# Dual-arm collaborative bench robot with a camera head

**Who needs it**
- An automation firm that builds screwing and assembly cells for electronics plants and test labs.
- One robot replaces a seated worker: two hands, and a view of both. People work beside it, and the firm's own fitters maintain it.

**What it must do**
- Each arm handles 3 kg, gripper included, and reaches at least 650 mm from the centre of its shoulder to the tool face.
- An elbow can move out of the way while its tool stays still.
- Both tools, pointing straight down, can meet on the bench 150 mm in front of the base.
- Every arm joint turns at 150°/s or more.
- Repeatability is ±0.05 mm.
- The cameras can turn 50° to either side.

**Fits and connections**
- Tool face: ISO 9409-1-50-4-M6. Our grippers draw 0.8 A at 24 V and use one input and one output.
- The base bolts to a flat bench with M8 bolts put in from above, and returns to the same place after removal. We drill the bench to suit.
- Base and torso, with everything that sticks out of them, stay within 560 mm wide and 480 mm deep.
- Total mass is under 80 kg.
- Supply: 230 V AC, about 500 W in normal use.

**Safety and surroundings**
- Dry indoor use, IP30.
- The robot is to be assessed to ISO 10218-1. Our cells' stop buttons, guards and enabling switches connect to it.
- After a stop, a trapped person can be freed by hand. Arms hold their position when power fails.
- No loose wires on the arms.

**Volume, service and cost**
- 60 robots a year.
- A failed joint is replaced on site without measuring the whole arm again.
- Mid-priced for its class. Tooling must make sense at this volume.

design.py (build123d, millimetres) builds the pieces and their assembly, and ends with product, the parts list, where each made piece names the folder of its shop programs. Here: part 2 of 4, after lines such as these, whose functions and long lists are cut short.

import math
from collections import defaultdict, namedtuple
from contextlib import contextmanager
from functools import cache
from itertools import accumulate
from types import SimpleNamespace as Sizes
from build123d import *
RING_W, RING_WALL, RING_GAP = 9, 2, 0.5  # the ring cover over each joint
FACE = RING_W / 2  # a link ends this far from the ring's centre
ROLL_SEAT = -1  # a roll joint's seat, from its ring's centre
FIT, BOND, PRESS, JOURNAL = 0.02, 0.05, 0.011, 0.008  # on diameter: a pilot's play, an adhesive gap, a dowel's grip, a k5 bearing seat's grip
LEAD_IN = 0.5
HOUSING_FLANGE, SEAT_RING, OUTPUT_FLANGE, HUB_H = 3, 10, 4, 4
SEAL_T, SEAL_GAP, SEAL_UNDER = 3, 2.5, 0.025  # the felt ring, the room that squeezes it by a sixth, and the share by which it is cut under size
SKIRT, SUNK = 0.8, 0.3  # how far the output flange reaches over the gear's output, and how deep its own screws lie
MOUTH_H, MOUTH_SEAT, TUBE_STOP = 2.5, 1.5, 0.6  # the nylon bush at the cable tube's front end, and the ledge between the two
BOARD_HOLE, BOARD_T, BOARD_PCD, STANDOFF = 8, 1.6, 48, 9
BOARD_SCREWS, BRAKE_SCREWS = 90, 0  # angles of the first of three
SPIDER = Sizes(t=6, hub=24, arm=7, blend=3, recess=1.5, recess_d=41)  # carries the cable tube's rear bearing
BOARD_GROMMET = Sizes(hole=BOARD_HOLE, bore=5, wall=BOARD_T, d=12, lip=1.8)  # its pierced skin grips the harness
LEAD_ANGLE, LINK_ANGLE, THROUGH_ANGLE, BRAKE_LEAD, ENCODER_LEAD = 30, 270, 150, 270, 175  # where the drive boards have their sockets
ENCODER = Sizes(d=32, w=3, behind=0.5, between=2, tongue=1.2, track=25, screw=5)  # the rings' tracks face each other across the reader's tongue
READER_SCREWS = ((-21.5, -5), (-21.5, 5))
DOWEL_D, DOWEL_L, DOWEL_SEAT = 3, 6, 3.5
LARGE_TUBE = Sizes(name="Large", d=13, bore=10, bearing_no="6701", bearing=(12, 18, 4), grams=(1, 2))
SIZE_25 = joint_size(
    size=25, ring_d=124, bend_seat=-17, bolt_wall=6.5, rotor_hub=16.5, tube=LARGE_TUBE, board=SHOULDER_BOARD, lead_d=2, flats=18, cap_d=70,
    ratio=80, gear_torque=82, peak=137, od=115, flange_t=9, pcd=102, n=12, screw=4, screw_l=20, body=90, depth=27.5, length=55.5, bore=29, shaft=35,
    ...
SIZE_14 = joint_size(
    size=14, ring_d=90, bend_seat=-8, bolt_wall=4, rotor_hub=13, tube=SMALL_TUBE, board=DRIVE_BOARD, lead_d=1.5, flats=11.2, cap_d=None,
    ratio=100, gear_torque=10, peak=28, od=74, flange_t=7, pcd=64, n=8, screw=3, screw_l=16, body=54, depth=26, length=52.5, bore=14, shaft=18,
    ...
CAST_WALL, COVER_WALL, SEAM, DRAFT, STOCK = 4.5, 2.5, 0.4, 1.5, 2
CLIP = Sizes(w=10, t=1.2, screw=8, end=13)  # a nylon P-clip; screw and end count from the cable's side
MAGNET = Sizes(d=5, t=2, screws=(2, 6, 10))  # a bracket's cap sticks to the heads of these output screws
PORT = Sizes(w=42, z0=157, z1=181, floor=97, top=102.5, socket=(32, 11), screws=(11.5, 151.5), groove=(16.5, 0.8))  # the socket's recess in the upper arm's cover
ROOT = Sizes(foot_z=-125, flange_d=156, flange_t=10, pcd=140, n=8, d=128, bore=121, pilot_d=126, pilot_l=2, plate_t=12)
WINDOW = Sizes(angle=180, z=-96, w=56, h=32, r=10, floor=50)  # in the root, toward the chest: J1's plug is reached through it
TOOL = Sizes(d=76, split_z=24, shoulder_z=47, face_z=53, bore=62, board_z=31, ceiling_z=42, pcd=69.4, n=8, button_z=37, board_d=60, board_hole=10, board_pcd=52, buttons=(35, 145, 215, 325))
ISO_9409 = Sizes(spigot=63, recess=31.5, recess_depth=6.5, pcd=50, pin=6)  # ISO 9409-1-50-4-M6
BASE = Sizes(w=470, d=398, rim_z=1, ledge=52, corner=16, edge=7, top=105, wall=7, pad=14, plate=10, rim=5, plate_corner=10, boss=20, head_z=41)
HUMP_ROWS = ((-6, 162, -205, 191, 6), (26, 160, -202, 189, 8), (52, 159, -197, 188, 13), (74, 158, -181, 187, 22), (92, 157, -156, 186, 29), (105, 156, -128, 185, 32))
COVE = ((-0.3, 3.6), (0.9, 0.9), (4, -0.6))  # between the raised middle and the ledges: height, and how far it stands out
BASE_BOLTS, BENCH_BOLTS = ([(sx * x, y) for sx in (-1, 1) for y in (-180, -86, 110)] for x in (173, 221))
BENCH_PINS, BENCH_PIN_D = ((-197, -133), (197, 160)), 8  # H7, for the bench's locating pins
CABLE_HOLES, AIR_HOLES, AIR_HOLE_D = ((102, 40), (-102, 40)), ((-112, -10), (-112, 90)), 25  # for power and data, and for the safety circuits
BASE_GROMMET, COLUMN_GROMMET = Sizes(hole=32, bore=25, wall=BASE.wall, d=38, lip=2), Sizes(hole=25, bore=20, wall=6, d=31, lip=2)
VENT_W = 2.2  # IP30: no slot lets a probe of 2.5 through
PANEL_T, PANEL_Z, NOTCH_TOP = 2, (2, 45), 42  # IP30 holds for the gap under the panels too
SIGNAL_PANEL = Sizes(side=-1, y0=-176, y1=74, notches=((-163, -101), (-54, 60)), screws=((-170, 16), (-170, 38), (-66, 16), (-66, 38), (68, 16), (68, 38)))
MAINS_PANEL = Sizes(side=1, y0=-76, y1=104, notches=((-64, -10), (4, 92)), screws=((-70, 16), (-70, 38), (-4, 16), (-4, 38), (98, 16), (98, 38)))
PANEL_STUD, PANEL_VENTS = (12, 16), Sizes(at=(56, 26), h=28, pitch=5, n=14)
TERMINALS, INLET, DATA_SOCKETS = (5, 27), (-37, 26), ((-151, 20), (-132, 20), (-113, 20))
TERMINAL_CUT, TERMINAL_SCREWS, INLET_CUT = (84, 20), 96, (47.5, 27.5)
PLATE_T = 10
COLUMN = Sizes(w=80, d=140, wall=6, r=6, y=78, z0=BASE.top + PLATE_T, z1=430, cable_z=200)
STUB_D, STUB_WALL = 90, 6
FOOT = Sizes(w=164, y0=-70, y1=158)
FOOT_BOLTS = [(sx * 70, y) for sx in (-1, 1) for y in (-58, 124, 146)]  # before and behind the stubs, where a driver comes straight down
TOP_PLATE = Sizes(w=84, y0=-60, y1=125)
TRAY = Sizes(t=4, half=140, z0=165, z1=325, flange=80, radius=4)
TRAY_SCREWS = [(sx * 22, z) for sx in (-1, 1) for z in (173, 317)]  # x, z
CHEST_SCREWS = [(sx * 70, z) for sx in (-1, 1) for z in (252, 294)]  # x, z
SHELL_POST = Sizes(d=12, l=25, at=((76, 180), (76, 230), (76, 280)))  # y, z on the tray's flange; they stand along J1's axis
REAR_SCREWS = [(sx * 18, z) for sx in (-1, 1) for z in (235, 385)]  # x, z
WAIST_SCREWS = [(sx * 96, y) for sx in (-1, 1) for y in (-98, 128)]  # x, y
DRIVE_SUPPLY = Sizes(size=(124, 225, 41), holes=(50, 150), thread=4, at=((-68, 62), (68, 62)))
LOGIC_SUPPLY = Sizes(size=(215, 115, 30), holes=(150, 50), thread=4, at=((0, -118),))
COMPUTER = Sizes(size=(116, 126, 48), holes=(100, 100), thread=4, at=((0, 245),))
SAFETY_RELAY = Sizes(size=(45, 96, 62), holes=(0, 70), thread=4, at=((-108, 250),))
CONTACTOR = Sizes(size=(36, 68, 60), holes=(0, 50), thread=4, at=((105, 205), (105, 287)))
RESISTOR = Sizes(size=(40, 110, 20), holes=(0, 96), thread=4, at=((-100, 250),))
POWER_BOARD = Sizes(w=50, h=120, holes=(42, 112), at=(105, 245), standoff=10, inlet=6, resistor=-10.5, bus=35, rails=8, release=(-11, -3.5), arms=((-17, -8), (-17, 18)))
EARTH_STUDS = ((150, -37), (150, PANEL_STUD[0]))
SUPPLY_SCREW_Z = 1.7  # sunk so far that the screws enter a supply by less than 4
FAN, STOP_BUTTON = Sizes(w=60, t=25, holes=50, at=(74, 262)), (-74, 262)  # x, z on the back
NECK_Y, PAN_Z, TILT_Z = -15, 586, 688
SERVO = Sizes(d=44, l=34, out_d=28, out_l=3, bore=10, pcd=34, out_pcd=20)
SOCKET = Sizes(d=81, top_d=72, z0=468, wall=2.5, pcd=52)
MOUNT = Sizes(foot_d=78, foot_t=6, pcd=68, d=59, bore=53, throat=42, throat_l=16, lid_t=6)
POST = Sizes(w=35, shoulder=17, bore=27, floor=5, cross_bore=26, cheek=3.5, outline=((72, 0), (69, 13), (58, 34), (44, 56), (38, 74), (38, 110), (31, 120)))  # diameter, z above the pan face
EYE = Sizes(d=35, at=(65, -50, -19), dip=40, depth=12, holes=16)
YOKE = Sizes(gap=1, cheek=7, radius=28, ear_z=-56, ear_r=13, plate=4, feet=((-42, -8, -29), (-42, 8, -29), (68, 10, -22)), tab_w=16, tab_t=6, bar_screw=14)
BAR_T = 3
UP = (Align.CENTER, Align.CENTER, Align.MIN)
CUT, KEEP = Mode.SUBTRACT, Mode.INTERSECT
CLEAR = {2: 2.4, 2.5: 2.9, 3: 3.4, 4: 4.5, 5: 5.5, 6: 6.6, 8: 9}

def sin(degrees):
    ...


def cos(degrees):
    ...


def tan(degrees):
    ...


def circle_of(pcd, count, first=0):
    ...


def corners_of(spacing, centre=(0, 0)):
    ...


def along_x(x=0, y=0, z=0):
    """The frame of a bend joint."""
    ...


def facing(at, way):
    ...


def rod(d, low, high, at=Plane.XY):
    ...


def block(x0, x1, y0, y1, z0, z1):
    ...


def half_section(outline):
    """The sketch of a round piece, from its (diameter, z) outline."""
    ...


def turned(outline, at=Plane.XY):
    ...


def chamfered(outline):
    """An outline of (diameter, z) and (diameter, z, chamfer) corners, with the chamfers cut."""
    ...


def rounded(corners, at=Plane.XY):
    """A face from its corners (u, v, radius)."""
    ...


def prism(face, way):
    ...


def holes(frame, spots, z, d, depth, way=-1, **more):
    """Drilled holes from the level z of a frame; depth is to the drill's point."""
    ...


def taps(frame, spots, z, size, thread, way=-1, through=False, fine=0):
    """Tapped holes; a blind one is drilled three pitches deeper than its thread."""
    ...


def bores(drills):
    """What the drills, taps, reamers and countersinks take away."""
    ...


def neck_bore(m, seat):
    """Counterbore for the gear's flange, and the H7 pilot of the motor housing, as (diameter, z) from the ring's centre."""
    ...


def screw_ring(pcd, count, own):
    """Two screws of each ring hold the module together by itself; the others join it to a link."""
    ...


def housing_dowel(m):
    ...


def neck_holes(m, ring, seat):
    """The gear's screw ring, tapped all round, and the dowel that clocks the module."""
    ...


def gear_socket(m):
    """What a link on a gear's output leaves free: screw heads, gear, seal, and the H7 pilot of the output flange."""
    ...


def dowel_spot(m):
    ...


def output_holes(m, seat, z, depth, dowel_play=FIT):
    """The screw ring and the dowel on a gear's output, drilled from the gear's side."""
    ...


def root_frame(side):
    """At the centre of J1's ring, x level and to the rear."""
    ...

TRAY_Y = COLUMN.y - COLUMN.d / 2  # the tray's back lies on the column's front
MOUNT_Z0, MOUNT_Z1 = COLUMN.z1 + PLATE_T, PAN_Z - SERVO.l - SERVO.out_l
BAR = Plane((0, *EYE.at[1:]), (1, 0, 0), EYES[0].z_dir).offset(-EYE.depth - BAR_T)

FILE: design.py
SERVO_BACK = POST.w / 2 + SERVO.out_l + SERVO.l
CHEEK_X = POST.w / 2 + YOKE.gap + YOKE.cheek / 2


def make_head_yoke():
    inner, outer = CHEEK_X - YOKE.cheek / 2, CHEEK_X + YOKE.cheek / 2
    with BuildPart() as yoke:
        for x in (-outer, inner):
            with BuildSketch(Plane.YZ.offset(x)):
                Circle(YOKE.radius)
                with Locations((0, YOKE.ear_z / 2)):
                    SlotCenterToCenter(-YOKE.ear_z, 2 * YOKE.ear_r, rotation=90)
            extrude(amount=YOKE.cheek)
        add(block(-outer, outer, -10, 10, 23.5, YOKE.radius - 1))  # bridge over the post
        add(rod(SERVO.d + 7, inner, SERVO_BACK + YOKE.plate, along_x()))  # the tilt servo's cradle
        add([block(x - YOKE.cheek / 2, x + YOKE.cheek / 2, 5, 22, -38, 0).moved(BAR.location) for x in (-CHEEK_X, CHEEK_X)])
        for x, y, z in YOKE.feet:
            root = SERVO_BACK + 1 if x > 0 else 1 - outer
            add(block(min(x - 5, root), max(x + 5, root), y - YOKE.tab_w / 2, y + YOKE.tab_w / 2, z, z + YOKE.tab_t))
        add([rod(SERVO.d + 1, -outer - 0.01, SERVO_BACK, along_x()), rod(16, 0, 80, along_x())], mode=CUT)
        add([rod(CLEAR[3], SERVO_BACK, SERVO_BACK + YOKE.plate, along_x(0, y, z)) for y, z in circle_of(SERVO.pcd, 4, 45)], mode=CUT)
        add([rod(3.2, 0, YOKE.tab_t, Plane(foot)) for foot in YOKE.feet], mode=CUT)
        add([rod(2.3, -8, 0, BAR.shift_origin(BAR.from_local_coords((x, YOKE.bar_screw, 0)))) for x in (-CHEEK_X, CHEEK_X)], mode=CUT)
    return yoke.part


# ================================================================ turned pieces of the joint modules
def motor_housing_outline(m):
    """A cup on the gear's body: the stator is bonded against a ledge, and the rotor's bearing slides in the floor."""
    race, pilot, back = m.bearing[1] + FIT, m.pilot_d - FIT, m.body + 3.4
    ledge, stator = m.motor_d - 2 * (m.rim - 1), m.motor_d + BOND
    return chamfered([
        (race, m.brake_z), (m.motor_d + 3.4, m.brake_z, LEAD_IN), (m.motor_d + 3.4, -m.depth - 4), (back, -m.depth - 2), (back, -HOUSING_FLANGE - SEAT_RING - 1), (pilot, -HOUSING_FLANGE - SEAT_RING), (pilot, -HOUSING_FLANGE),
        (m.od, -HOUSING_FLANGE, 0.3), (m.od, 0, 0.3), (m.body + FIT, 0, LEAD_IN), (m.body + FIT, -m.depth - 0.5), (stator, -m.depth - 0.5, LEAD_IN), (stator, m.stack_z),
        (ledge, m.stack_z), (ledge, m.floor_z), (race, m.floor_z, 0.3)])


def motor_housing_holes(m):
    floor = m.floor_z - m.brake_z
    return (holes(Plane.XY, screw_ring(m.pcd, m.n, False), 0, CLEAR[m.screw], HOUSING_FLANGE + 2)
            + taps(Plane.XY, screw_ring(m.pcd, m.n, True), 0, m.screw, HOUSING_FLANGE, through=True)
            + holes(Plane.XY, housing_dowel(m), 0, DOWEL_D - 0.2, HOUSING_FLANGE + 2.5, ream=DOWEL_D + FIT)
            + taps(Plane.XY, circle_of(m.brake_pcd, 3, BRAKE_SCREWS), m.brake_z, 3, floor, 1, through=True)
            + holes(Plane.XY, circle_of(2 * m.lead_r - 1, 1, LEAD_ANGLE), m.brake_z, m.lead_way, floor + 2.5, 1))


def make_motor_housing(m):
    with BuildPart() as housing:
        revolve(half_section(motor_housing_outline(m)), Axis.Z)
        add(bores(motor_housing_holes(m)), mode=CUT)
    return housing.part


def rotor_shaft_outline(m):
    """From the rear: the seat of encoder ring, brake disc and bearing, the rotor's collar and seat, and the pilot in the wave generator."""
    bore, journal, shoulder = m.shaft_bore, m.bearing[0] + JOURNAL, m.bearing[0] + 2.4
    return chamfered([
        (bore, m.sleeve_z), (journal, m.sleeve_z, 0.3), (journal, m.floor_z), (shoulder, m.floor_z), (shoulder, m.collar_z), (m.rotor_bore + 3, m.collar_z), (m.rotor_bore + 3, m.rotor_z),
        (m.rotor_bore - BOND, m.rotor_z), (m.rotor_bore - BOND, m.input_z, LEAD_IN), (m.bore - FIT, m.input_z), (m.bore - FIT, m.input_z + 3, LEAD_IN), (bore, m.input_z + 3)])


def rotor_shaft_holes(m):
    return holes(Plane.XY, circle_of(m.input_pcd, 6), m.input_z, 3.2, m.rotor_hub + 1.5)


def flats(m, across):
    """What lies outside the two flats that drive the brake's hub and the encoder ring; the hub stops at their end."""
    return [block(*sorted((side * across / 2, side * m.bearing[0])), -m.bearing[0], m.bearing[0], m.sleeve_z, m.flats_z) for side in (-1, 1)]


def make_rotor_shaft(m):
    with BuildPart() as shaft:
        revolve(half_section(rotor_shaft_outline(m)), Axis.Z)
        add(flats(m, m.flats), mode=CUT)
        add(bores(rotor_shaft_holes(m)), mode=CUT)
    return shaft.part


def output_flange_outline(m):
    """Centred on the gear's output by its skirt; its rim is the next link's pilot, and its hub holds the cable tube and the tube's mouth."""
    skirt, relief, top, seat = m.out_z - SKIRT, m.out_z + 1.6, m.flange_z + HUB_H, m.tube_seat + FIT
    return chamfered([
        (m.out_d + FIT, skirt, 0.1), (m.flange_d - FIT, skirt), (m.flange_d - FIT, m.flange_z, LEAD_IN), (m.hub_d, m.flange_z), (m.hub_d, top, LEAD_IN), (m.mouth_d + BOND, top, 0.3), (m.mouth_d + BOND, m.mouth_z),
        (m.tube.bore, m.mouth_z), (m.tube.bore, m.mouth_z - TUBE_STOP), (seat, m.mouth_z - TUBE_STOP), (seat, relief, 0.3), (m.shaft + 2, relief), (m.shaft + 2, m.out_z), (m.out_d + FIT, m.out_z)])


def output_flange_holes(m):
    sink = round(2.24 * m.screw + 2 * SUNK + 0.05, 1)
    return (holes(Plane.XY, screw_ring(m.out_pcd, m.out_n, False), m.flange_z, CLEAR[m.screw], OUTPUT_FLANGE + 2.5)
            + holes(Plane.XY, screw_ring(m.out_pcd, m.out_n, True), m.flange_z, CLEAR[m.screw], OUTPUT_FLANGE + 2.5, sink=sink)
            + holes(Plane.XY, dowel_spot(m), m.flange_z, DOWEL_D - 0.2, OUTPUT_FLANGE + 2.5, ream=DOWEL_D - PRESS))


def make_output_flange(m):
    with BuildPart() as flange:
        revolve(half_section(output_flange_outline(m)), Axis.Z)
        add(bores(output_flange_holes(m)), mode=CUT)
    return flange.part


def cable_tube_outline(m):
    """Both ends are turned: the rear one for the output's encoder ring and the bearing, the front one for the output flange."""
    low, high, seat = m.board_z + BOARD_GROMMET.lip + 0.4, m.mouth_z - TUBE_STOP, m.tube_seat - FIT
    shoulder, front = m.slow_ring_z + ENCODER.w, m.out_z + 1
    return chamfered([(m.tube.bore, low), (seat, low, 0.3), (seat, shoulder), (m.tube_d, shoulder), (m.tube_d, front), (seat, front), (seat, high, 0.2), (m.tube.bore, high)])


def make_cable_tube(m):
    with BuildPart() as tube:
        revolve(half_section(cable_tube_outline(m)), Axis.Z)
    return tube.part


def tube_mouth_outline(m):
    """The harness twists and bends over it."""
    return chamfered([(m.tube.bore, 0), (m.mouth_d, 0), (m.mouth_d, MOUTH_H, 0.3), (m.tube.bore, MOUTH_H, 1.5)])


def make_tube_mouth(m):
    with BuildPart() as mouth:
        revolve(half_section(tube_mouth_outline(m)), Axis.Z)
    return mouth.part


SPIDER_LIP = SPIDER.t - SPIDER.recess - LARGE_TUBE.bearing[2]


def spider_sketch():
    with BuildSketch() as sketch:
        Circle(SPIDER.hub / 2)
        with PolarLocations(BOARD_PCD / 4, 3, -BOARD_SCREWS):
            SlotCenterToCenter(BOARD_PCD / 2, SPIDER.arm)
        fillet(sketch.vertices().sort_by_distance((0, 0, 0))[:6], SPIDER.blend)
    return sketch.face()


def spider_holes(tube):
    return holes(Plane.XY, circle_of(BOARD_PCD, 3, -BOARD_SCREWS), SPIDER.t, CLEAR[3], SPIDER.t + 2) + holes(Plane.XY, [(0, 0)], SPIDER.t, tube.bearing[1] - 1, SPIDER.t + 6)


def make_tube_spider(tube):
    """It stands on z = 0, and the drive board lies on the ends of its arms. Its bearing centres it on the tube before its screws are tightened."""
    seat, floor = tube.bearing[1] + FIT, SPIDER.t - SPIDER.recess
    with BuildPart() as spider:
        extrude(spider_sketch(), SPIDER.t, dir=(0, 0, 1))
        add(rod(SPIDER.recess_d, floor, SPIDER.t), mode=CUT)
        add(turned([(0, SPIDER_LIP), (seat, SPIDER_LIP), (seat, floor - 0.3), (seat + 0.6, floor), (0, floor)]), mode=CUT)
        add(bores(spider_holes(tube)), mode=CUT)
    return spider.part


def seal_sketch(m):
    under = round(SEAL_UNDER * m.flange_d, 1)
    with BuildSketch() as sketch:
        Circle((min(m.body + 1, m.flange_d + 8) - under) / 2)
        Circle((m.flange_d - under) / 2, mode=CUT)
    return sketch.face()


def make_seal(m):
    """A felt ring, stretched over the output flange; the next link presses it onto the gear's housing."""
    with BuildPart() as seal:
        extrude(seal_sketch(m), SEAL_T)
    return seal.part


def ring_cover_outline(m):
    return chamfered([(m.nose_d + BOND, -FACE, 0.3), (m.ring_d, -FACE, 0.3), (m.ring_d, FACE - RING_GAP, 0.3), (m.nose_d + BOND, FACE - RING_GAP, 0.3)])


def make_ring_cover(m):
    with BuildPart() as ring:
        revolve(half_section(ring_cover_outline(m)), Axis.Z)
    return ring.part


def round_board(d, hole, pcd):
    with BuildPart() as board:
        with BuildSketch():
            Circle(d / 2)
            Circle(hole / 2, mode=CUT)
            with PolarLocations(pcd / 2, 3, BOARD_SCREWS):
                Circle(1.6, mode=CUT)
        extrude(amount=BOARD_T)
    return board.part


def make_drive_board(board):
    return round_board(board.d, BOARD_HOLE, BOARD_PCD)


# ================================================================ arm root and tool end
def root_outline():
    m, foot = SIZE_25, ROOT.foot_z
    bore = neck_bore(m, ROLL_SEAT)
    return chamfered([
        (ROOT.bore, foot - ROOT.pilot_l), (ROOT.pilot_d - 2 * FIT, foot - ROOT.pilot_l, LEAD_IN), (ROOT.pilot_d - 2 * FIT, foot), (ROOT.flange_d, foot, LEAD_IN), (ROOT.flange_d, foot + ROOT.flange_t, LEAD_IN),
        (ROOT.d, foot + ROOT.flange_t), (ROOT.d, -FACE, 1.8), (m.nose_d, -FACE), (m.nose_d, FACE - RING_GAP, 0.3), *bore, (ROOT.bore, bore[-1][1])])


def root_dowel():
    return circle_of(ROOT.pcd, 1, 180 / ROOT.n)


J1_TURN = Rot(0, 0, WINDOW.angle - LINK_ANGLE)  # the module's socket looks at the window
WINDOW_FRAME = Plane((0, 0, WINDOW.z), (0, 0, 1), (cos(WINDOW.angle), sin(WINDOW.angle), 0))


def root_window():
    return rounded([(sx * WINDOW.h / 2, sy * WINDOW.w / 2, WINDOW.r) for sx, sy in ((-1, -1), (1, -1), (1, 1), (-1, 1))], WINDOW_FRAME.offset(WINDOW.floor))


def root_holes():
    return (neck_holes(SIZE_25, Plane(J1_TURN), ROLL_SEAT) + holes(Plane.XY, circle_of(ROOT.pcd, ROOT.n), ROOT.foot_z, CLEAR[6], ROOT.flange_t + 3, 1)
            + holes(Plane.XY, root_dowel(), ROOT.foot_z, 5.8, ROOT.flange_t + 3.5, 1, ream=6.02))


def make_arm_root():
    with BuildPart() as root:
        revolve(half_section(root_outline()), Axis.Z)
        extrude(root_window(), ROOT.d / 2, dir=WINDOW_FRAME.z_dir, mode=CUT)
        add(bores(root_holes()), mode=CUT)
    return root.part


TOOL_SEAT = ROLL_SEAT + SIZE_14.wall_z
TOOL_SCREWS = circle_of(TOOL.pcd, TOOL.n, 180 / TOOL.n)
TOOL_HEAD_Z, TOOL_DOWEL = TOOL.shoulder_z - 3, circle_of(TOOL.pcd, 1)
COLLAR_PLAY = 0.05  # round the output flange's dowel, whose hole is reamed in another set-up than the collar's pilot


def tool_collar_outline():
    d, socket = SIZE_14.ring_d, [(d, z + ROLL_SEAT) for d, z in gear_socket(SIZE_14)]
    return chamfered([(socket[0][0], FACE), (d, FACE, LEAD_IN), (d, 12), (TOOL.d + 3, TOOL.split_z, LEAD_IN), (TOOL.bore - FIT, TOOL.split_z), (TOOL.bore - FIT, TOOL_SEAT, LEAD_IN), *socket[:0:-1]])


def tool_collar_holes():
    m = SIZE_14
    return (output_holes(m, Plane.XY.offset(ROLL_SEAT), m.flange_z, m.bolt_wall, COLLAR_PLAY) + taps(Plane.XY, TOOL_SCREWS, TOOL.split_z, 2.5, 6)
            + taps(Plane.XY, circle_of(TOOL.board_pcd, 3, BOARD_SCREWS), TOOL_SEAT, 3, 6.5, through=True) + holes(Plane.XY, TOOL_DOWEL, TOOL.split_z, DOWEL_D - 0.2, 5, ream=DOWEL_D - PRESS))


def make_tool_collar():
    with BuildPart() as collar:
        revolve(half_section(tool_collar_outline()), Axis.Z)
        add(bores(tool_collar_holes()), mode=CUT)
    return collar.part


def tool_flange_outline():
    """Its face is ISO 9409-1-50-4-M6."""
    floor = TOOL.face_z - ISO_9409.recess_depth
    return chamfered([
        (TOOL.bore, TOOL.split_z, LEAD_IN), (TOOL.d, TOOL.split_z, 0.3), (TOOL.d, TOOL.shoulder_z, 0.3), (ISO_9409.spigot - FIT, TOOL.shoulder_z), (ISO_9409.spigot - FIT, TOOL.face_z, LEAD_IN),
        (ISO_9409.recess, TOOL.face_z, LEAD_IN), (ISO_9409.recess, floor), (0, floor), (0, TOOL.ceiling_z), (TOOL.bore, TOOL.ceiling_z)])


def on_tool(angle):
    """On the flange's rim, looking outward."""
    return Plane((TOOL.d / 2 * cos(angle), TOOL.d / 2 * sin(angle), TOOL.button_z), (0, 0, 1), (cos(angle), sin(angle), 0))


def tool_flange_holes():
    return (taps(Plane.XY, circle_of(ISO_9409.pcd, 4, 45), TOOL.face_z, 6, 6) + holes(Plane.XY, [(ISO_9409.pcd / 2, 0)], TOOL.face_z, ISO_9409.pin - 0.2, 8.5, ream=ISO_9409.pin)
            + holes(Plane.XY, TOOL_SCREWS, TOOL.shoulder_z, CLEAR[2.5], TOOL.shoulder_z - TOOL.split_z + 1.5))


def tool_rim_holes():
    wall = (TOOL.d - TOOL.bore) / 2
    out = [h for angle, size, fine in [(0, 8, 0.5), *((a, 7, 0.75) for a in TOOL.buttons)] for h in taps(on_tool(angle), [(0, 0)], 0, size, wall + 0.5, through=True, fine=fine)]
    return out + holes(Plane.XY, TOOL_DOWEL, TOOL.split_z, DOWEL_D - 0.2, 5, 1, ream=DOWEL_D + FIT)


def make_tool_flange():
    with BuildPart() as flange:
        revolve(half_section(tool_flange_outline()), Axis.Z)
        add(bores(tool_flange_holes() + tool_rim_holes()), mode=CUT)
        add([rod(5, TOOL_HEAD_Z, TOOL.shoulder_z + 1, Plane((x, y, 0))) for x, y in TOOL_SCREWS], mode=CUT)
    return flange.part


def make_tool_board():
    return round_board(TOOL.board_d, TOOL.board_hole, TOOL.board_pcd)


# ================================================================ base
def slab(x, y0, y1, radius, z):
    return rounded([(-x, y0, radius), (x, y0, radius), (x, y1, radius), (-x, y1, radius)], Plane.XY.offset(z))


def cone(d, low, high, spot, draft=DRAFT):
    """A cast boss of diameter d at low that widens toward high."""
    return turned([(0, low), (d, low), (d + 2 * abs(high - low) * tan(draft), high), (0, high)], Plane((*spot, 0)))


def base_body(wall=0.0):
    """The two ledges and the raised middle, with their draft."""
    x, y, low, high = BASE.w / 2 + STOCK - wall, BASE.d / 2 - wall, HUMP_ROWS[0][0], BASE.ledge - wall
    lean = (high - low) * tan(DRAFT)
    box = Solid.make_loft([slab(x, -y, y, BASE.corner - wall, low).outer_wire(), slab(x - lean, lean - y, y - lean, BASE.corner - wall - lean, high).outer_wire()], ruled=True)
    rows = [(z - wall * (z > 60) * (z / BASE.top) ** 2, half - wall, y0 + wall, y1 - wall, r) for z, half, y0, y1, r in HUMP_ROWS]
    hump = Solid.make_loft([slab(half, y0, y1, r, z).outer_wire() for z, half, y0, y1, r in rows])
    z, half, y0, y1, r = HUMP_ROWS[2]
    cove = Solid.make_loft([slab(half + out, y0 + BASE.edge, y1 + 0.7 * out, r + 3, z + up).outer_wire() for up, out in COVE])
    return [box.fillet(BASE.edge - wall / 2, box.edges().group_by(Axis.Z)[-1]), hump, *([] if wall else [cove])]


def base_room(stock=0.0):
    """The hollow, round its bosses, and the notches behind the side panels"""
    with BuildPart() as room:
        add(base_body(BASE.wall))
        add([cone(BASE.boss, BASE.plate - stock, 80, spot) for spot in BASE_BOLTS + BENCH_BOLTS], mode=CUT)
        add([cone(17, BASE.top - BASE.pad, BASE.top, spot) for spot in FOOT_BOLTS], mode=CUT)
        for panel in (SIGNAL_PANEL, MAINS_PANEL):
            for y0, y1 in panel.notches:
                add(prism(rounded([(y0 - 1, 0, 0), (y1 + 1, 0, 0), (y1, NOTCH_TOP, 3), (y0, NOTCH_TOP, 3)], Plane.YZ.offset(panel.side * 222)), (panel.side * 20, 0, 0)))
    return room.part


def side_of(panel):
    """A side wall's face: x to the rear, y up or down, z outward."""
    return Plane((panel.side * BASE.w / 2, 0, 0), (0, 1, 0), (panel.side, 0, 0))


def base_top_holes():
    return (taps(Plane.XY, FOOT_BOLTS, BASE.top, 8, BASE.pad, through=True) + taps(Plane.XY, WAIST_SCREWS, BASE.top, 4, BASE.wall, through=True)
            + holes(Plane.XY, [*AIR_HOLES, *CABLE_HOLES], BASE.top, AIR_HOLE_D, 17))


def base_side_holes():
    return [h for panel in (SIGNAL_PANEL, MAINS_PANEL) for h in taps(side_of(panel), [(y, panel.side * z) for y, z in panel.screws], 0, 3, 8)]


def plate_outline(outward=0.0):
    return slab(BASE.w / 2 - BASE.rim + outward, BASE.rim - BASE.d / 2 - outward, BASE.d / 2 - BASE.rim + outward, BASE.plate_corner + outward, 0)


BOLT_WELL = 14


def make_base():
    with BuildPart() as base:
        add(base_body())
        add(base_room(), mode=CUT)
        add(block(-BASE.w / 2, BASE.w / 2, -220, 220, BASE.rim_z, 120), mode=KEEP)  # the rim, and the panels' seats
        extrude(plate_outline(), BASE.plate, dir=(0, 0, 1), mode=CUT)
        add([rod(d, low, 60, Plane((x, y, 0))) for x, y in BASE_BOLTS + BENCH_BOLTS for d, low in ((CLEAR[8], 0), (BOLT_WELL, BASE.head_z))], mode=CUT)
        add(bores(base_top_holes() + base_side_holes()), mode=CUT)
        add([rod(BASE_GROMMET.hole, BASE.top - BASE.pad, BASE.top, Plane((x, y, 0))) for x, y in CABLE_HOLES], mode=CUT)
    return base.part


def unit_screws(unit):
    return [spot for centre in unit.at for spot in corners_of(unit.holes, centre)]


def base_plate_holes():
    return (taps(Plane.XY, BASE_BOLTS, BASE.plate, 8, BASE.plate, through=True) + holes(Plane.XY, BENCH_BOLTS, BASE.plate, CLEAR[8], BASE.plate + 4)
            + holes(Plane.XY, BENCH_PINS, 0, BENCH_PIN_D - 0.2, BASE.plate + 4, 1, ream=BENCH_PIN_D, sink=BENCH_PIN_D + 2 * LEAD_IN)
            + taps(Plane.XY, EARTH_STUDS, BASE.plate, 4, BASE.plate, through=True)
            + holes(Plane.XY, unit_screws(DRIVE_SUPPLY) + unit_screws(LOGIC_SUPPLY), 0, CLEAR[4], BASE.plate + 2, 1, sink=9 + 2 * SUPPLY_SCREW_Z))


def make_base_plate():
    with BuildPart() as plate:
        extrude(plate_outline(-0.5), BASE.plate, dir=(0, 0, 1))
        add(bores(base_plate_holes()), mode=CUT)
    return plate.part


def panel_sketch(panel):
    """In (y, z) of the robot."""
    with BuildSketch() as sketch:
        with Locations(((panel.y0 + panel.y1) / 2, sum(PANEL_Z) / 2)):
            RectangleRounded(panel.y1 - panel.y0, PANEL_Z[1] - PANEL_Z[0], 2)
        with Locations(*panel.screws):
            Circle(CLEAR[3] / 2, mode=CUT)
        if panel is MAINS_PANEL:
            with Locations(INLET):
                RectangleRounded(*INLET_CUT, 1, mode=CUT)  # IEC 60320 C14 inlet
            with Locations(PANEL_STUD):
                Circle(CLEAR[4] / 2, mode=CUT)
            with Locations(PANEL_VENTS.at), GridLocations(PANEL_VENTS.pitch, 0, PANEL_VENTS.n, 1):
                SlotOverall(PANEL_VENTS.h, VENT_W, rotation=90, mode=CUT)
        else:
            with Locations(TERMINALS):
                RectangleRounded(*TERMINAL_CUT, 1, mode=CUT)
                with GridLocations(TERMINAL_SCREWS, 0, 2, 1):
                    Circle(CLEAR[3] / 2, mode=CUT)
            with Locations(*DATA_SOCKETS):
                Circle(5.1, mode=CUT)  # M8 sockets
    return sketch.face()


def make_side_panel(panel):
    with BuildPart() as sheet:
        extrude(panel_sketch(panel), PANEL_T)
    return sheet.part


# ================================================================ welded frame and controller tray
def foot_sketch():
    with BuildSketch() as sketch:
        add(slab(FOOT.w / 2, FOOT.y0, FOOT.y1, 10, 0))
        with Locations(*FOOT_BOLTS):
            Circle(CLEAR[8] / 2, mode=CUT)
    return sketch.face()


def make_frame_foot():
    with BuildPart() as foot:
        extrude(foot_sketch(), PLATE_T, dir=(0, 0, 1))
    return foot.part


STUB_END = ROOT.foot_z - ROOT.plate_t
STUB_L = (root_frame(1).offset(STUB_END).origin.X - COLUMN.w / 2) / root_frame(1).z_dir.X
STUB_MITRE = math.degrees(math.acos(root_frame(1).z_dir.X))
STUB_FOOT = root_frame(1).offset(STUB_END - STUB_L).origin


def column_ways():
    """The mouths of the holes for the arms' cables."""
    spots = [(1, COLUMN.y, COLUMN.cable_z), *((side, STUB_FOOT.Y + 2, STUB_FOOT.Z - 3) for side in (1, -1))]
    return [facing((side * COLUMN.w / 2, y, z), (side, 0, 0)) for side, y, z in spots]


def column_holes():
    front, back = facing((0, TRAY_Y, 0), (0, -1, 0)), facing((0, COLUMN.y + COLUMN.d / 2, 0), (0, 1, 0))
    out = [h for face, spots, size in ((front, TRAY_SCREWS, 5), (back, REAR_SCREWS, 4)) for x, z in spots
           for h in taps(face.shift_origin((x, face.origin.Y, z)), [(0, 0)], 0, size, COLUMN.wall, through=True)]
    return out + [h for way in column_ways() for h in holes(way, [(0, 0)], 0, COLUMN_GROMMET.hole, COLUMN.wall + 9)]


def make_frame_column():
    with BuildPart() as column:
        with BuildSketch(Plane((0, COLUMN.y, COLUMN.z0))):
            RectangleRounded(COLUMN.w, COLUMN.d, COLUMN.r)
            Rectangle(COLUMN.w - 2 * COLUMN.wall, COLUMN.d - 2 * COLUMN.wall, mode=CUT)
        extrude(amount=COLUMN.z1 - COLUMN.z0)
        add(bores(column_holes()), mode=CUT)
    return column.part


def top_plate_holes():
    return taps(Plane((0, NECK_Y, 0)), circle_of(MOUNT.pcd, 4, 45), PLATE_T, 4, PLATE_T, through=True)


def top_plate_sketch():
    with BuildSketch() as sketch:
        add(slab(TOP_PLATE.w / 2, TOP_PLATE.y0, TOP_PLATE.y1, 8, 0))
        with Locations((0, NECK_Y)):
            Circle(15, mode=CUT)
    return sketch.face()


def make_frame_top():
    with BuildPart() as plate:
        extrude(top_plate_sketch(), PLATE_T, dir=(0, 0, 1))
        add(bores(top_plate_holes()), mode=CUT)
    return plate.part


def make_frame_stub():
    """Square at z = 0, mitred to the column's side."""
    with BuildPart() as stub:
        with BuildSketch():
            Circle(STUB_D / 2)
            Circle(STUB_D / 2 - STUB_WALL, mode=CUT)
        extrude(amount=-2 * STUB_L)
        split(bisect_by=Plane((0, 0, -STUB_L), z_dir=(sin(STUB_MITRE), 0, cos(STUB_MITRE))))
    return stub.part


PILOT_DEPTH = ROOT.pilot_l + 0.5


def shoulder_plate_outline(stock=0.0):
    """stock: what is milled from face and pilot after welding."""
    top, floor = ROOT.foot_z + stock, ROOT.foot_z - PILOT_DEPTH + stock
    bore = STUB_D - 2 * STUB_WALL - 4
    return chamfered([(bore, STUB_END, 1), (ROOT.flange_d, STUB_END, LEAD_IN), (ROOT.flange_d, top, LEAD_IN + stock),
                      (ROOT.pilot_d - 2 * stock, top, LEAD_IN), (ROOT.pilot_d - 2 * stock, floor), (bore, floor, 1 + stock)])


def shoulder_plate_holes():
    return (taps(Plane.XY, circle_of(ROOT.pcd, ROOT.n), ROOT.foot_z, 6, ROOT.plate_t, through=True)
            + holes(Plane.XY, root_dowel(), ROOT.foot_z, 5.8, ROOT.plate_t + 3.5, ream=6 - PRESS))


def make_shoulder_plate():
    with BuildPart() as plate:
        revolve(half_section(shoulder_plate_outline()), Axis.Z)
        add(bores(shoulder_plate_holes()), mode=CUT)
    return plate.part


# The tray stands in the robot's frame; what it carries is screwed into the tray's own threads.
TRAY_FRONT, TRAY_BACK = Plane((0, TRAY_Y - TRAY.t, 0), (1, 0, 0), (0, -1, 0)), Plane((0, TRAY_Y, 0), (1, 0, 0), (0, 1, 0))


def tray_plain_holes():
    """Laser-cut: x, z, diameter."""
    sets = ((TRAY_SCREWS, CLEAR[5]), (CHEST_SCREWS, CLEAR[4]))
    return [(x, z, d) for spots, d in sets for x, z in spots]


def tray_taps():
    out = taps(TRAY_FRONT, [spot for unit in (COMPUTER, SAFETY_RELAY, CONTACTOR, RESISTOR) for spot in unit_screws(unit)], 0, 4, TRAY.t, through=True)
    return out + taps(TRAY_FRONT, corners_of(POWER_BOARD.holes, POWER_BOARD.at), 0, 3, TRAY.t, through=True)


def make_tray():
    x, y = TRAY.half - TRAY.t / 2, TRAY_Y - TRAY.t / 2
    with BuildPart() as tray:
        with BuildSketch(Plane.XY.offset(TRAY.z0)):
            with BuildLine():
                FilletPolyline((-x, TRAY_Y + TRAY.flange), (-x, y), (x, y), (x, TRAY_Y + TRAY.flange), radius=TRAY.radius + TRAY.t / 2)
            trace(line_width=TRAY.t)
        extrude(amount=TRAY.z1 - TRAY.z0, dir=(0, 0, 1))
        add([rod(d, -TRAY.t - 1, 1, TRAY_FRONT.shift_origin((x, TRAY_Y - TRAY.t, z))) for x, z, d in tray_plain_holes()] + bores(tray_taps()), mode=CUT)
    return tray.part


def shell_post_holes():
    return taps(Plane.XY, [(0, 0)], 0, 4, 11)

def make_shell_post():
    """Square at z = 0, mitred to the tray's flange."""
    with BuildPart() as post:
        with BuildSketch():
            Circle(SHELL_POST.d / 2)
        extrude(amount=-2 * SHELL_POST.l)
        split(bisect_by=Plane((0, 0, -SHELL_POST.l), z_dir=(sin(STUB_MITRE), 0, cos(STUB_MITRE))))
        add(bores(shell_post_holes()), mode=CUT)
    return post.part


def make_power_board():
    with BuildPart() as board:
        with BuildSketch():
            Rectangle(POWER_BOARD.w, POWER_BOARD.h)
            with GridLocations(*POWER_BOARD.holes, 2, 2):
                Circle(1.6, mode=CUT)
        extrude(amount=BOARD_T)
    return board.part


# ================================================================ neck
def neck_mount_outline():
    """Carries the pan servo and the socket"""
    lid, throat = MOUNT_Z1 - MOUNT.lid_t, MOUNT_Z1 - MOUNT.throat_l
    return chamfered([
        (MOUNT.bore, MOUNT_Z0, LEAD_IN), (MOUNT.foot_d, MOUNT_Z0, LEAD_IN), (MOUNT.foot_d, MOUNT_Z0 + MOUNT.foot_t, LEAD_IN), (MOUNT.d, MOUNT_Z0 + MOUNT.foot_t), (MOUNT.d, MOUNT_Z1, LEAD_IN),
        (24, MOUNT_Z1, LEAD_IN), (24, lid), (MOUNT.throat, lid), (MOUNT.throat, throat), (MOUNT.bore, throat)])


def neck_mount_holes():
    return (holes(Plane.XY, circle_of(MOUNT.pcd, 4, 45), MOUNT_Z0, CLEAR[4], MOUNT.foot_t + 2, 1) + holes(Plane.XY, circle_of(SERVO.pcd, 4, 45), MOUNT_Z1, CLEAR[3], MOUNT.lid_t + 2)
            + taps(Plane.XY, circle_of(SOCKET.pcd, 3, 90), MOUNT_Z1, 3, 7))


def make_neck_mount():
    with BuildPart() as mount:
        revolve(half_section(neck_mount_outline()), Axis.Z)
        add(bores(neck_mount_holes()), mode=CUT)
    return mount.part


POST_AXIS = TILT_Z - PAN_Z
POST_WALL_X = POST.w / 2 - POST.cheek


def neck_post_outline():
    top = POST.outline[-1][1]
    return [(SERVO.bore, 0), *POST.outline, (POST.bore, top), (POST.bore, POST.floor), (SERVO.bore, POST.floor)]


def neck_post_holes():
    tilt = along_x(0, 0, POST_AXIS)
    return (holes(Plane.XY, circle_of(SERVO.out_pcd, 4, 45), 0, CLEAR[3], POST.floor + 2, 1)
            + holes(tilt, circle_of(SERVO.out_pcd, 4, 45), POST.w / 2, CLEAR[3], POST.cheek + 2) + holes(tilt, [(0, 0)], POST.w / 2, SERVO.bore, POST.cheek + 4))


def post_flat():
    """The scoop in which the head's yoke swings, in (y, z)."""
    return rounded([(-32, POST.shoulder, 12), (32, POST.shoulder, 12), (32, 140, 0), (-32, 140, 0)], Plane.YZ)


def make_neck_post():
    with BuildPart() as post:
        revolve(half_section(neck_post_outline()), Axis.Z)
        add([prism(post_flat().moved(Pos(side * POST.w / 2, 0, 0)), (side * 25, 0, 0)) for side in (-1, 1)], mode=CUT)
        add(rod(POST.cross_bore, -POST.w, POST_WALL_X, along_x(0, 0, POST_AXIS)), mode=CUT)  # way to the tilt servo's screws
        add(bores(neck_post_holes()), mode=CUT)
    return post.part


def camera_bar_sketch():
    """Bridges over the neck from one camera to the other"""
    x, half = EYE.at[0], [(40, 8, 6), (56, -12, 4), (75, -12, 4), (75, 12, 4), (52, 21, 8)]
    with BuildSketch() as sketch:
        add(rounded([*half, *((-u, v, r) for u, v, r in half[::-1])]))
        with Locations(*[(side * u, v) for side in (-1, 1) for u, v in ((x, -EYE.holes / 2), (x, EYE.holes / 2), (CHEEK_X, YOKE.bar_screw))]):
            Circle(CLEAR[3] / 2, mode=CUT)
        with Locations((-x, 0), (x, 0)):
            Circle(3, mode=CUT)
    return sketch.face()


def make_camera_bar():
    with BuildPart() as bar:
        extrude(camera_bar_sketch(), BAR_T, dir=(0, 0, 1))
    return bar.part


# ================================================================ bought parts of the joint modules
def make_gear_housing(m):
    with BuildPart() as case:
        revolve(half_section(chamfered([(m.shaft + 0.9, -m.depth), (m.body, -m.depth, 0.8), (m.body, 0), (m.od, 0), (m.od, m.flange_t), (m.body, m.flange_t), (m.body, m.out_z - 1, 0.5),
                                        (m.out_d + 0.9, m.out_z - 1), (m.out_d + 0.9, 2), (m.shaft + 0.9, 2)])), Axis.Z)
        with Locations((0, 0, m.flange_t)), PolarLocations(m.pcd / 2, m.n):
            Hole(m.screw / 2 + 0.25, m.flange_t)
    return case.part


def make_gear_output(m):
    with BuildPart() as disc:
        revolve(half_section(chamfered([(m.shaft + 0.9, 2.3), (m.out_d, 2.3, 0.5), (m.out_d, m.out_z, 0.3), (m.shaft + 0.9, m.out_z)])), Axis.Z)
        with Locations((0, 0, m.out_z)), PolarLocations(m.out_pcd / 2, m.out_n):
            Hole(m.screw / 2, 1.5 * m.screw + 0.5)
    return disc.part


def make_wave_generator(m):
    with BuildPart() as shaft:
        revolve(half_section(chamfered([(m.bore, m.input_z, 0.3), (m.input_d, m.input_z), (m.input_d, -m.depth - 0.4), (m.shaft, -m.depth - 0.4), (m.shaft, m.out_z + 1, 0.5), (m.bore, m.out_z + 1, 0.5)])), Axis.Z)
        with Locations((0, 0, m.input_z)), PolarLocations(m.input_pcd / 2, 6):
            Cylinder(1.5, 4.5, align=UP, mode=CUT)
    return shaft.part


def make_stator(m):
    with BuildPart() as stack:
        with BuildSketch(Plane.XY.offset(m.stack_z)):
            Circle(m.motor_d / 2)
            Circle(m.gap_d / 2, mode=CUT)
            with PolarLocations(m.gap_d / 2, 18):
                Rectangle(2.4, 1.2, mode=CUT)  # slot mouths
        extrude(amount=m.stack)
        chamfer(stack.edges().filter_by(GeomType.CIRCLE).group_by(SortBy.RADIUS)[-1], 0.2)
    return stack.part


def make_windings(m):
    tall, outer, inner = (m.motor_l - m.stack) / 2, m.motor_d - 2 * m.rim, m.gap_d + 2.6
    with BuildPart() as windings:
        for foot, top in ((m.stack_z, m.stack_z - tall), (m.stack_z + m.stack, m.stack_z + m.stack + tall)):
            revolve(half_section(chamfered([(inner, foot), (outer, foot), (outer, top, 0.3 * tall), (inner, top, 0.3 * tall)])), Axis.Z)
    return windings.part


def make_rotor(m):
    with BuildPart() as rotor:
        with BuildSketch(Plane.XY.offset(m.rotor_z)):
            Circle(m.gap_d / 2 - 0.6)
            Circle(m.rotor_bore / 2, mode=CUT)
            with PolarLocations(m.gap_d / 2 - 0.6, 20):
                Rectangle(4, 0.5, mode=CUT)  # between the magnets
        extrude(amount=m.stack + 4)
        chamfer(rotor.edges().filter_by(GeomType.CIRCLE).group_by(SortBy.RADIUS)[0], 0.3)
    return rotor.part


def ring(bore, d, low, high):
    with BuildPart() as part:
        revolve(half_section(chamfered([(bore, low, 0.2), (d, low, 0.2), (d, high, 0.2), (bore, high, 0.2)])), Axis.Z)
    return part.part


def race_in(bearing):
    return bearing[0] + 0.32 * (bearing[1] - bearing[0])


def make_inner_race(bearing):
    return ring(bearing[0], race_in(bearing), 0, bearing[2])


def make_outer_race(bearing):
    return ring(race_in(bearing) + 0.5, bearing[1], 0, bearing[2])


BRAKE_GRIP, BRAKE_DISC = 7, 34


def make_brake(m):
    bore, slot = m.bearing[0] + 5, m.brake_z - 3
    with BuildPart() as body:
        revolve(half_section(chamfered([(bore, m.brake_z), (m.brake_d, m.brake_z, 0.5), (m.brake_d, m.back_z, 0.5), (bore, m.back_z), (bore, slot - 2.6), (BRAKE_DISC + 1, slot - 2.6), (BRAKE_DISC + 1, slot), (bore, slot)])), Axis.Z)
        with Locations(Plane((0, 0, m.back_z), (1, 0, 0), (0, 0, 1))):
            with PolarLocations(m.brake_pcd / 2, 3, BRAKE_SCREWS):
                Cylinder(CLEAR[3] / 2, m.brake_l, align=UP, mode=CUT)
                Cylinder(3, m.brake_l - BRAKE_GRIP, align=UP, mode=CUT)
            with PolarLocations(BOARD_PCD / 2, 3, BOARD_SCREWS):
                Cylinder(1.5, 7, align=UP, mode=CUT)
            with Locations(*READER_SCREWS):
                Cylinder(1, 5, align=UP, mode=CUT)
            with PolarLocations(m.lead_r + 12, 1, LEAD_ANGLE):
                Box(30, m.lead_way, m.brake_l, align=UP, mode=CUT)  # the motor's leads pass here
    return body.part


def make_brake_disc(m):
    """The friction disc floats on a hub that slides onto the shaft's flats; the encoder ring keeps the hub there."""
    hub, slot, end = m.bearing[0] + 4, m.brake_z - 3, m.sleeve_z + ENCODER.w
    with BuildPart() as disc:
        revolve(half_section([(0, m.flats_z), (hub, m.flats_z), (hub, slot - 0.3), (BRAKE_DISC, slot - 0.3), (BRAKE_DISC, slot - 2.3), (hub, slot - 2.3), (hub, end), (0, end)]), Axis.Z)
        add(rod(m.bearing[0] + BOND, end, m.flats_z).cut(*flats(m, m.flats + BOND)), mode=CUT)
    return disc.part


def make_encoder_ring(bore):
    """With a thread for its set screw along x."""
    with BuildPart() as track:
        add(ring(bore, ENCODER.d, 0, ENCODER.w))
        add(rod(2, 0, ENCODER.d, along_x(0, 0, ENCODER.w / 2)), mode=CUT)
    return track.part


READER_LUG = 2.5
READER_H = ENCODER.behind + ENCODER.w + (ENCODER.between + ENCODER.tongue) / 2


def make_encoder_reader():
    x = READER_SCREWS[0][0]
    with BuildPart() as reader:
        add([block(x - 4.5, x + 4.5, -7.5, 7.5, -READER_LUG, 0), block(x - 4.5, x + 4.5, -2.8, 2.8, -READER_H, 0)])
        add(block(x, -ENCODER.track / 2, -2.8, 2.8, -READER_H, ENCODER.tongue - READER_H))
        with Locations(*READER_SCREWS):
            Hole(1.1)
    return reader.part


def make_wave_washer(m):
    """Three waves, at its working height."""
    swing = (m.wave.high - m.wave.t) / 2
    rims = [Edge.make_spline([(d / 2 * cos(a), d / 2 * sin(a), swing * (1 + cos(3 * a))) for a in range(0, 360, 10)], periodic=True) for d in (m.wave.bore, m.wave.od)]
    with BuildPart() as washer:
        extrude(Face.make_surface_from_curves(*rims), m.wave.t, dir=(0, 0, 1))
    return washer.part


# ================================================================ fasteners
CAP_HEADS = {2: 3.8, 2.5: 4.5, 3: 5.5, 4: 7, 5: 8.5, 6: 10, 8: 13}
KEYS = {2: 1.5, 2.5: 2, 3: 2.5, 4: 3, 5: 4, 6: 5, 8: 6}


def make_screw(kind, d, length):
    if kind == "cap":
        top, head = d, [(d, 0), (CAP_HEADS[d], 0), (CAP_HEADS[d], d, d / 10)]
    elif kind == "button":
        top, head = 0.55 * d, [(d, 0), (1.9 * d, 0), (1.9 * d, 0.08 * d), (1.6 * d, 0.33 * d), (0.9 * d, 0.55 * d)]
    elif kind == "set":
        top, head = 0, [(d, 0, 0.1 * d)]
    elif kind == "sunk":
        top, head = 0, [(d, -0.62 * d), (2.24 * d, 0)]
    else:
        top, head = 0.8 * d, [(d, 0), (1.9 * d, 0), (1.9 * d, 0.45 * d), (1.25 * d, 0.8 * d)]
    with BuildPart() as screw:
        revolve(half_section(chamfered([(0, -length), (d, -length, 0.12 * d), *head, (0, top)])), Axis.Z)
        with BuildSketch(Plane.XY.offset(top)):
            RegularPolygon({"cap": KEYS.get(d, 0) / 2, "set": 0.225 * d}.get(kind, 0.31 * d), 6, major_radius=False)
        extrude(amount=-0.5 * d if kind == "cap" else -0.35 * d, mode=CUT)
    return screw.part


def make_nut(d, flats, height):
    with BuildPart() as nut:
        with BuildSketch():
            RegularPolygon(flats / 2, 6, major_radius=False)
            Circle(d / 2, mode=CUT)
        extrude(amount=height)
    return nut.part


def make_lock_nut():
    """ISO 10511, M4."""
    with BuildPart() as nut:
        add(make_nut(4, 7, 3.2))
        add(turned(chamfered([(4, 3.2), (6.6, 3.2), (6.6, 5, 0.5), (4, 5)])))
    return nut.part


def make_magnet():
    with BuildPart() as magnet:
        Cylinder(MAGNET.d / 2, MAGNET.t, align=UP)
        chamfer(magnet.edges().filter_by(GeomType.CIRCLE), 0.15)
    return magnet.part


def make_grommet(g):
    with BuildPart() as grommet:
        revolve(half_section(chamfered([(g.bore, g.lip, 0.8), (g.d, g.lip, 0.8), (g.d, 0), (g.hole, 0), (g.hole, -g.wall), (g.d, -g.wall),
                                        (g.d, -g.wall - g.lip, 0.8), (g.bore, -g.wall - g.lip, 0.8)])), Axis.Z)
    return grommet.part


CLIP_LEGS = 2 * CLIP.t + 0.2


def make_cable_clip(d):
    """A P-clip, closed round a cable along y."""
    r, bend, end = (d + CLIP.t) / 2, 1 + CLIP.t / 2, d / 2 + CLIP.end
    centre, upper = r + CLIP.t / 2, CLIP_LEGS - CLIP.t / 2
    fall = math.degrees(math.asin((centre - upper - bend) / (r + bend)))
    x = (r + bend) * cos(fall)
    with BuildPart() as clip:
        with BuildLine(Plane.XZ) as path:
            Line((end, CLIP.t / 2), (0, CLIP.t / 2))
            CenterArc((0, centre), r, -90, -270 - fall)
            CenterArc((x, upper + bend), bend, 180 - fall, 90 + fall)
            Line((x, upper), (end, upper))
        with BuildSketch(Plane((end, 0, CLIP.t / 2), (0, 1, 0), (-1, 0, 0))):
            Rectangle(CLIP.w, CLIP.t)
        sweep(path=path.line)
        with Locations((d / 2 + CLIP.screw, 0)):
            Cylinder(2.2, 10, mode=CUT)
        fillet(clip.edges().filter_by(Axis.Z).group_by(Axis.X)[-1], 0.4 * CLIP.w)
    return clip.part


def make_standoff(length):
    with BuildPart() as standoff:
        with BuildSketch():
            RegularPolygon(2.75, 6, major_radius=False)
        extrude(amount=length)
        add(rod(3, -6, 0))
        add(rod(3, max(length - 6, 1), length), mode=CUT)
    return standoff.part


def make_dowel(d, length):
    with BuildPart() as pin:
        revolve(half_section(chamfered([(0, 0), (d, 0, d / 10), (d, length, d / 10), (0, length)])), Axis.Z)
    return pin.part


# ================================================================ bought units
def make_supply(unit):
    """A vented case on its base, with the terminal strip at one end"""
    w, l, h = unit.size
    lengthwise = Rot(0, 0, 0 if l > w else 90)
    w, l = sorted((w, l))
    with BuildPart() as supply:
        Box(*unit.size, align=UP)
        with Locations(lengthwise):
            with Locations((0, 8 - l / 2, 16)):
                Box(w - 8, 16, h, align=UP, mode=CUT)
            with Locations((0, 8 - l / 2, 15)), GridLocations(9.5, 0, 9, 1):
                Box(8, 12, 2, align=UP, mode=CUT)
            with Locations((0, 20, h - 1)), GridLocations(10, 0, 9, 1):
                Box(4, l / 2, 1, align=UP, mode=CUT)
        with Locations(*corners_of(unit.holes)):
            Cylinder(unit.thread / 2, 5, align=UP, mode=CUT)
    return supply.part


UNIT_FLANGE = 4


def make_flanged_unit(unit, fins=0):
    """A closed case between two mounting ears"""
    w, l, h = unit.size
    with BuildPart() as case:
        Box(w, l, UNIT_FLANGE, align=UP)
        Box(w, unit.holes[1] - 12, h, align=UP)
        if fins:
            with Locations((0, 0, h - 5)), GridLocations(w / (fins + 1), 0, fins, 1):
                Box(4, l, 5, align=UP, mode=CUT)
        with Locations(*corners_of(unit.holes)):
            Hole(CLEAR[unit.thread] / 2)
    return case.part


def make_inlet():
    """IEC 60320 C14, with fuse drawer and switch."""
    with BuildPart() as inlet:
        with BuildSketch():
            RectangleRounded(51.5, 31, 2)
        extrude(amount=3)
        with BuildSketch():
            RectangleRounded(INLET_CUT[0] - 0.4, INLET_CUT[1] - 0.4, 2.3)
        extrude(amount=-24)
        with BuildSketch(Plane.XY.offset(3)):
            Polygon((-21.8, -12.3), (-10.2, -12.3), (-5.2, -7.3), (-5.2, 7.3), (-10.2, 12.3), (-21.8, 12.3), align=None)
        extrude(amount=-16.5, mode=CUT)
        with Locations((-15.5, -7, -14), (-15.5, 7, -14), (-11.5, 0, -14)):
            Box(4, 2, 15.5, align=UP)
        with Locations((-15.5, -7, -32), (-15.5, 7, -32), (-11.5, 0, -32), (14, -6, -32), (14, 6, -32)):
            Box(4.8, 0.8, 9, align=UP)
        add([block(-3.5, 4, -12, 12, 3, 4), prism(rounded([(-8.8, 2, 0), (8.8, 2, 0), (8.8, 6.5, 0), (0, 4.3, 0), (-8.8, 4, 0)], Plane.YZ.offset(7.7)), (12.6, 0, 0))])  # drawer and rocker
        for side in (-1, 1):
            y = INLET_CUT[1] / 2
            add(prism(rounded([(side * (y - 0.5), -PANEL_T - 0.05, 0), (side * (y + 0.6), -PANEL_T - 0.05, 0), (side * (y - 0.5), -PANEL_T - 7, 0)], Plane.YZ.offset(-4)), (8, 0, 0)))  # snaps
    return inlet.part


def make_terminal_header():
    w, h = TERMINAL_CUT
    with BuildPart() as header:
        add([block(-w / 2 + 0.3, w / 2 - 0.3, -h / 2 + 0.3, h / 2 - 0.3, -16, 19), block(-TERMINAL_SCREWS / 2 - 4, TERMINAL_SCREWS / 2 + 4, -h / 2 - 2, h / 2 + 2, -PANEL_T - 7, -PANEL_T)])
        add([block(-w / 2 + 3, w / 2 - 3, -h / 2 + 2.5, h / 2, 4, 19), block(-36, 36, -6, 6, -5, 4)], mode=CUT)
        with GridLocations(TERMINAL_SCREWS, 0, 2, 1):
            Hole(1.5)
    return header.part


def make_terminal_plug():
    w, h = TERMINAL_CUT
    with BuildPart() as plug:
        add([block(-w / 2 + 3.2, w / 2 - 3.2, -h / 2 + 2.7, h / 2 + 1, 4, 17), block(-36.01, 36.01, -6.01, 6.01, -4, 4)])
        with Locations((0, 1, 17)), GridLocations(5.08, 8, 14, 2):
            Box(3, 3.5, 10, mode=CUT)
    return plug.part


def make_m8_socket(thread, flange, tail):
    """IEC 61076-2-104, four pins."""
    with BuildPart() as socket:
        revolve(half_section(chamfered([(0, -tail), (thread, -tail), (thread, 0), (flange, 0.01), (flange, 3, 0.4), (7, 3), (7, -3), (5.4, -3), (5.4, 2.5), (0, 2.5)])), Axis.Z)
        with Locations((0, 0, 2.5)), PolarLocations(1.75, 4, 45):
            Hole(0.55, 5)
    return socket.part


def make_tool_button():
    with BuildPart() as button:
        revolve(half_section(chamfered([(0, -10), (5, -10), (5, -7), (7, -7), (7, 0.2), (10, 0.2), (10, 2, 0.5), (5, 2), (5, 4, 0.8), (0, 4)])), Axis.Z)
    return button.part


def make_port_socket():
    """The upper arm's socket, a tap on the arm's bus; it looks along z."""
    w, l = PORT.socket
    with BuildPart() as socket:
        add(block(PORT.floor, PORT.top, -w / 2, w / 2, PORT.z0 - l, PORT.z0 + 1.5))
        add(block(PORT.floor + 1, PORT.top - 1, -7, 7, PORT.z0 - 6, PORT.z0 + 2), mode=CUT)
        add([rod(2.5, PORT.floor, PORT.top, along_x(0, side * PORT.screws[0], PORT.screws[1])) for side in (-1, 1)], mode=CUT)
    return socket.part


def make_fan():
    with BuildPart() as fan:
        with BuildSketch(Plane.XY, Plane.XY.offset(FAN.t - 4)):
            RectangleRounded(FAN.w, FAN.w, 4)
            with GridLocations(FAN.holes, FAN.holes, 2, 2):
                Circle(2.15, mode=CUT)
        extrude(amount=4)
        with GridLocations(FAN.holes, FAN.holes, 2, 2):
            Cylinder(4, FAN.t, align=UP)
            Cylinder(2.15, FAN.t, align=UP, mode=CUT)
        Cylinder(FAN.w / 2 - 0.2, FAN.t, align=UP)
        Cylinder(FAN.w / 2 - 1.5, FAN.t, align=UP, mode=CUT)
        Cylinder(15.5, FAN.t - 0.5, align=UP)
        with PolarLocations(22, 3, 90):
            Box(14.4, 3.8, 3, align=UP)  # struts
        with PolarLocations(21, 7), Locations(Pos(0, 0, 14) * Rot(40, 0, 0)):
            Box(12, 16, 1)  # blades
    return fan.part


def make_stop_button():
    with BuildPart() as button:
        revolve(half_section(chamfered([(0, -13), (22, -13), (22, 0), (29.5, 0), (29.5, 11, 1), (18, 11), (18, 20), (40, 20, 1.5), (40, 31), (34, 36.5), (22, 39), (0, 39)])), Axis.Z)
    return button.part


def make_stop_nut():
    return ring(22, 29, -10, -4)


def make_stop_contacts():
    with BuildPart() as contacts:
        add([block(-14.75, 14.75, -14.75, 14.75, -19, -13), block(-9.85, -0.15, -19, 19, -47, -19), block(0.15, 9.85, -19, 19, -47, -19)])
    return contacts.part


RELEASE_L = 30


def make_release_button():
    with BuildPart() as button:
        revolve(half_section(chamfered([(0, -RELEASE_L), (17, -RELEASE_L), (17, -16), (19, -16), (19, 0), (22, 0), (22, 2, 0.8), (14.5, 2), (14.5, 2.3), (0, 2.3)])), Axis.Z)
        with Locations((0, 0, -RELEASE_L - 7)), GridLocations(9.5, 0, 2, 1):
            Box(0.5, 2.8, 7, align=UP)
    return button.part


def make_servo_case():
    with BuildPart() as case:
        revolve(half_section(chamfered([(SERVO.bore, 0), (SERVO.d, 0, 0.5), (SERVO.d, SERVO.l, 0.5), (SERVO.out_d + 0.6, SERVO.l), (SERVO.out_d + 0.6, SERVO.l - 5), (SERVO.bore, SERVO.l - 5)])), Axis.Z)
        with PolarLocations(SERVO.pcd / 2, 4, 45):
            Cylinder(1.5, 7, align=UP, mode=CUT)
    return case.part


def make_servo_output():
    top = SERVO.l + SERVO.out_l
    with BuildPart() as output:
        add(ring(SERVO.bore, SERVO.out_d, SERVO.l - 4.7, top))
        with Locations((0, 0, top)), PolarLocations(SERVO.out_pcd / 2, 4, 45):
            Hole(1.5, 6)
    return output.part


def make_camera():
    r = EYE.d / 2
    with BuildPart() as camera:
        with BuildSketch(Plane.XZ):
            with BuildLine():
                Polyline((r, 0), (r, -EYE.depth), (0, -EYE.depth), (0, 12))
                ThreePointArc((0, 12), (r * 0.6, 9.2), (r, 0))
            make_face()
        revolve(axis=Axis.Z)
        with Locations((0, 0, -EYE.depth)), GridLocations(0, EYE.holes, 1, 2):
            Cylinder(1.5, 6, align=UP, mode=CUT)
    return camera.part


WASHER_T, TAG_T = 0.5, 0.8


def make_lock_washer():
    """DIN 6798 A, M4."""
    with BuildPart() as washer:
        with BuildSketch():
            Circle(4)
            Circle(2.15, mode=CUT)
            with PolarLocations(4, 11):
                Rectangle(2, 0.6, mode=CUT)
        extrude(amount=WASHER_T)
    return washer.part


def make_earth_tag():
    with BuildPart() as tag:
        with BuildSketch():
            Circle(4.5)
            with Locations((8, 0)):
                Rectangle(14, 4)
            Circle(2.15, mode=CUT)
        extrude(amount=TAG_T)
        add(block(8, 15, -2, 2, 0, 3.5))
    return tag.part


# ================================================================ putting it together
PLACES, BODIES, SCREWS = defaultdict(list), defaultdict(list), {}
JOINS, JOINTS, COUPLES, DRIVES, TOOLS, CABLES = [], [], [], [], [], []
STEPS = [[]]  # the order, and the groups that are being built aside
FLIP = Rot(180, 0, 0)


def xyz(v):
    return [round(c, 4) for c in Vector(v)]


def place(name, body, at=Location()):
    """One more copy of a piece; gives its name."""
    PLACES[name].append(at.location if isinstance(at, Plane) else at)
    BODIES[body].append(f"{name}-{len(PLACES[name])}")
    return BODIES[body][-1]


def put(what, frame=None, travel=0, way=(0, 0, 1), then=None):
    """A step of the order: these copies come from that way of the frame; then is a further move outward."""
    step = {"put": [what] if isinstance(what, str) else list(what)}
    if frame is not None:
        frame = frame if isinstance(frame, Plane) else Plane(frame)
        moves = [frame.from_local_coords(move) - frame.origin for move in (way, then or way)]
        step.update({"path": [xyz(moves[0] * travel), xyz(moves[1])]} if then else {"from": xyz(moves[0]), "travel": travel})
    STEPS[-1].append(step)
    return what


@contextmanager
def aside(name):
    STEPS.append([])
    yield f"@{name}"
    steps = STEPS.pop()
    STEPS[-1].append({"group": name, "steps": steps})


def screws(kind, d, length, body, seats, travel=0, then=None):
    """Screws whose heads bear on these frames; gives their names."""
    name = f"{kind.capitalize()} screw {'' if kind == 'tapping' else 'M'}{d}x{length}"
    SCREWS[name] = (kind, d, length)
    ways = defaultdict(list)
    for seat in seats:
        seat = seat if isinstance(seat, Plane) else Plane(seat)
        ways[tuple(xyz(seat.z_dir))].append(place(name, body, seat))
    for way, names in ways.items():
        put(names, Plane.XY, travel or length + 4, way, then)
    return [name for names in ways.values() for name in names]


def seats(frame, spots, z, flipped=False):
    frame = frame.location if isinstance(frame, Plane) else frame
    return [frame * Pos(x, y, z) * (FLIP if flipped else Location()) for x, y in spots]


def join(a, b, how):
    JOINS.append([a, b, how])


def cable(d, finish, *legs):
    """A cable along corners, rounded to three diameters. A leg is a body, a frame and corners in that frame."""
    corners = [(body, (frame if isinstance(frame, Plane) else Plane(frame)).from_local_coords(tuple(q))) for body, frame, *points in legs for q in points]
    ways = [(b - a).normalized() for (_, a), (_, b) in zip(corners, corners[1:])]
    through = [[corners[0][0], xyz(corners[0][1]), xyz(ways[0])]]
    for (body, q), before, after in zip(corners[1:], ways, ways[1:]):
        reach = 3.1 * d * tan(before.get_angle(after) / 2)
        through += [[body, xyz(q - before * reach), xyz(before)], [body, xyz(q + after * reach), xyz(after)]] if reach > 0.01 else [[body, xyz(q), xyz(after)]]
    CABLES.append({"d": d, "finish": finish, "through": [*through, [corners[-1][0], xyz(corners[-1][1]), xyz(ways[-1])]]})


def leads(count, d, finish, body, frame, angle, *corners):
    """Wires side by side, along corners (r, z) at that angle about the frame's axis."""
    for k in range(count):
        cable(d, finish, (body, frame * Rot(0, 0, angle), *((r, (k - (count - 1) / 2) * (d + 0.05), z) for r, z in corners)))


def polar(r, angle, z):
    return r * cos(angle), r * sin(angle), z


WIRE_D, FLAT_D, LINK_REACH = 1.3, 2.6, 10  # a wire of the harness, the thickness of its wires laid flat, and how far they stand out of a plug
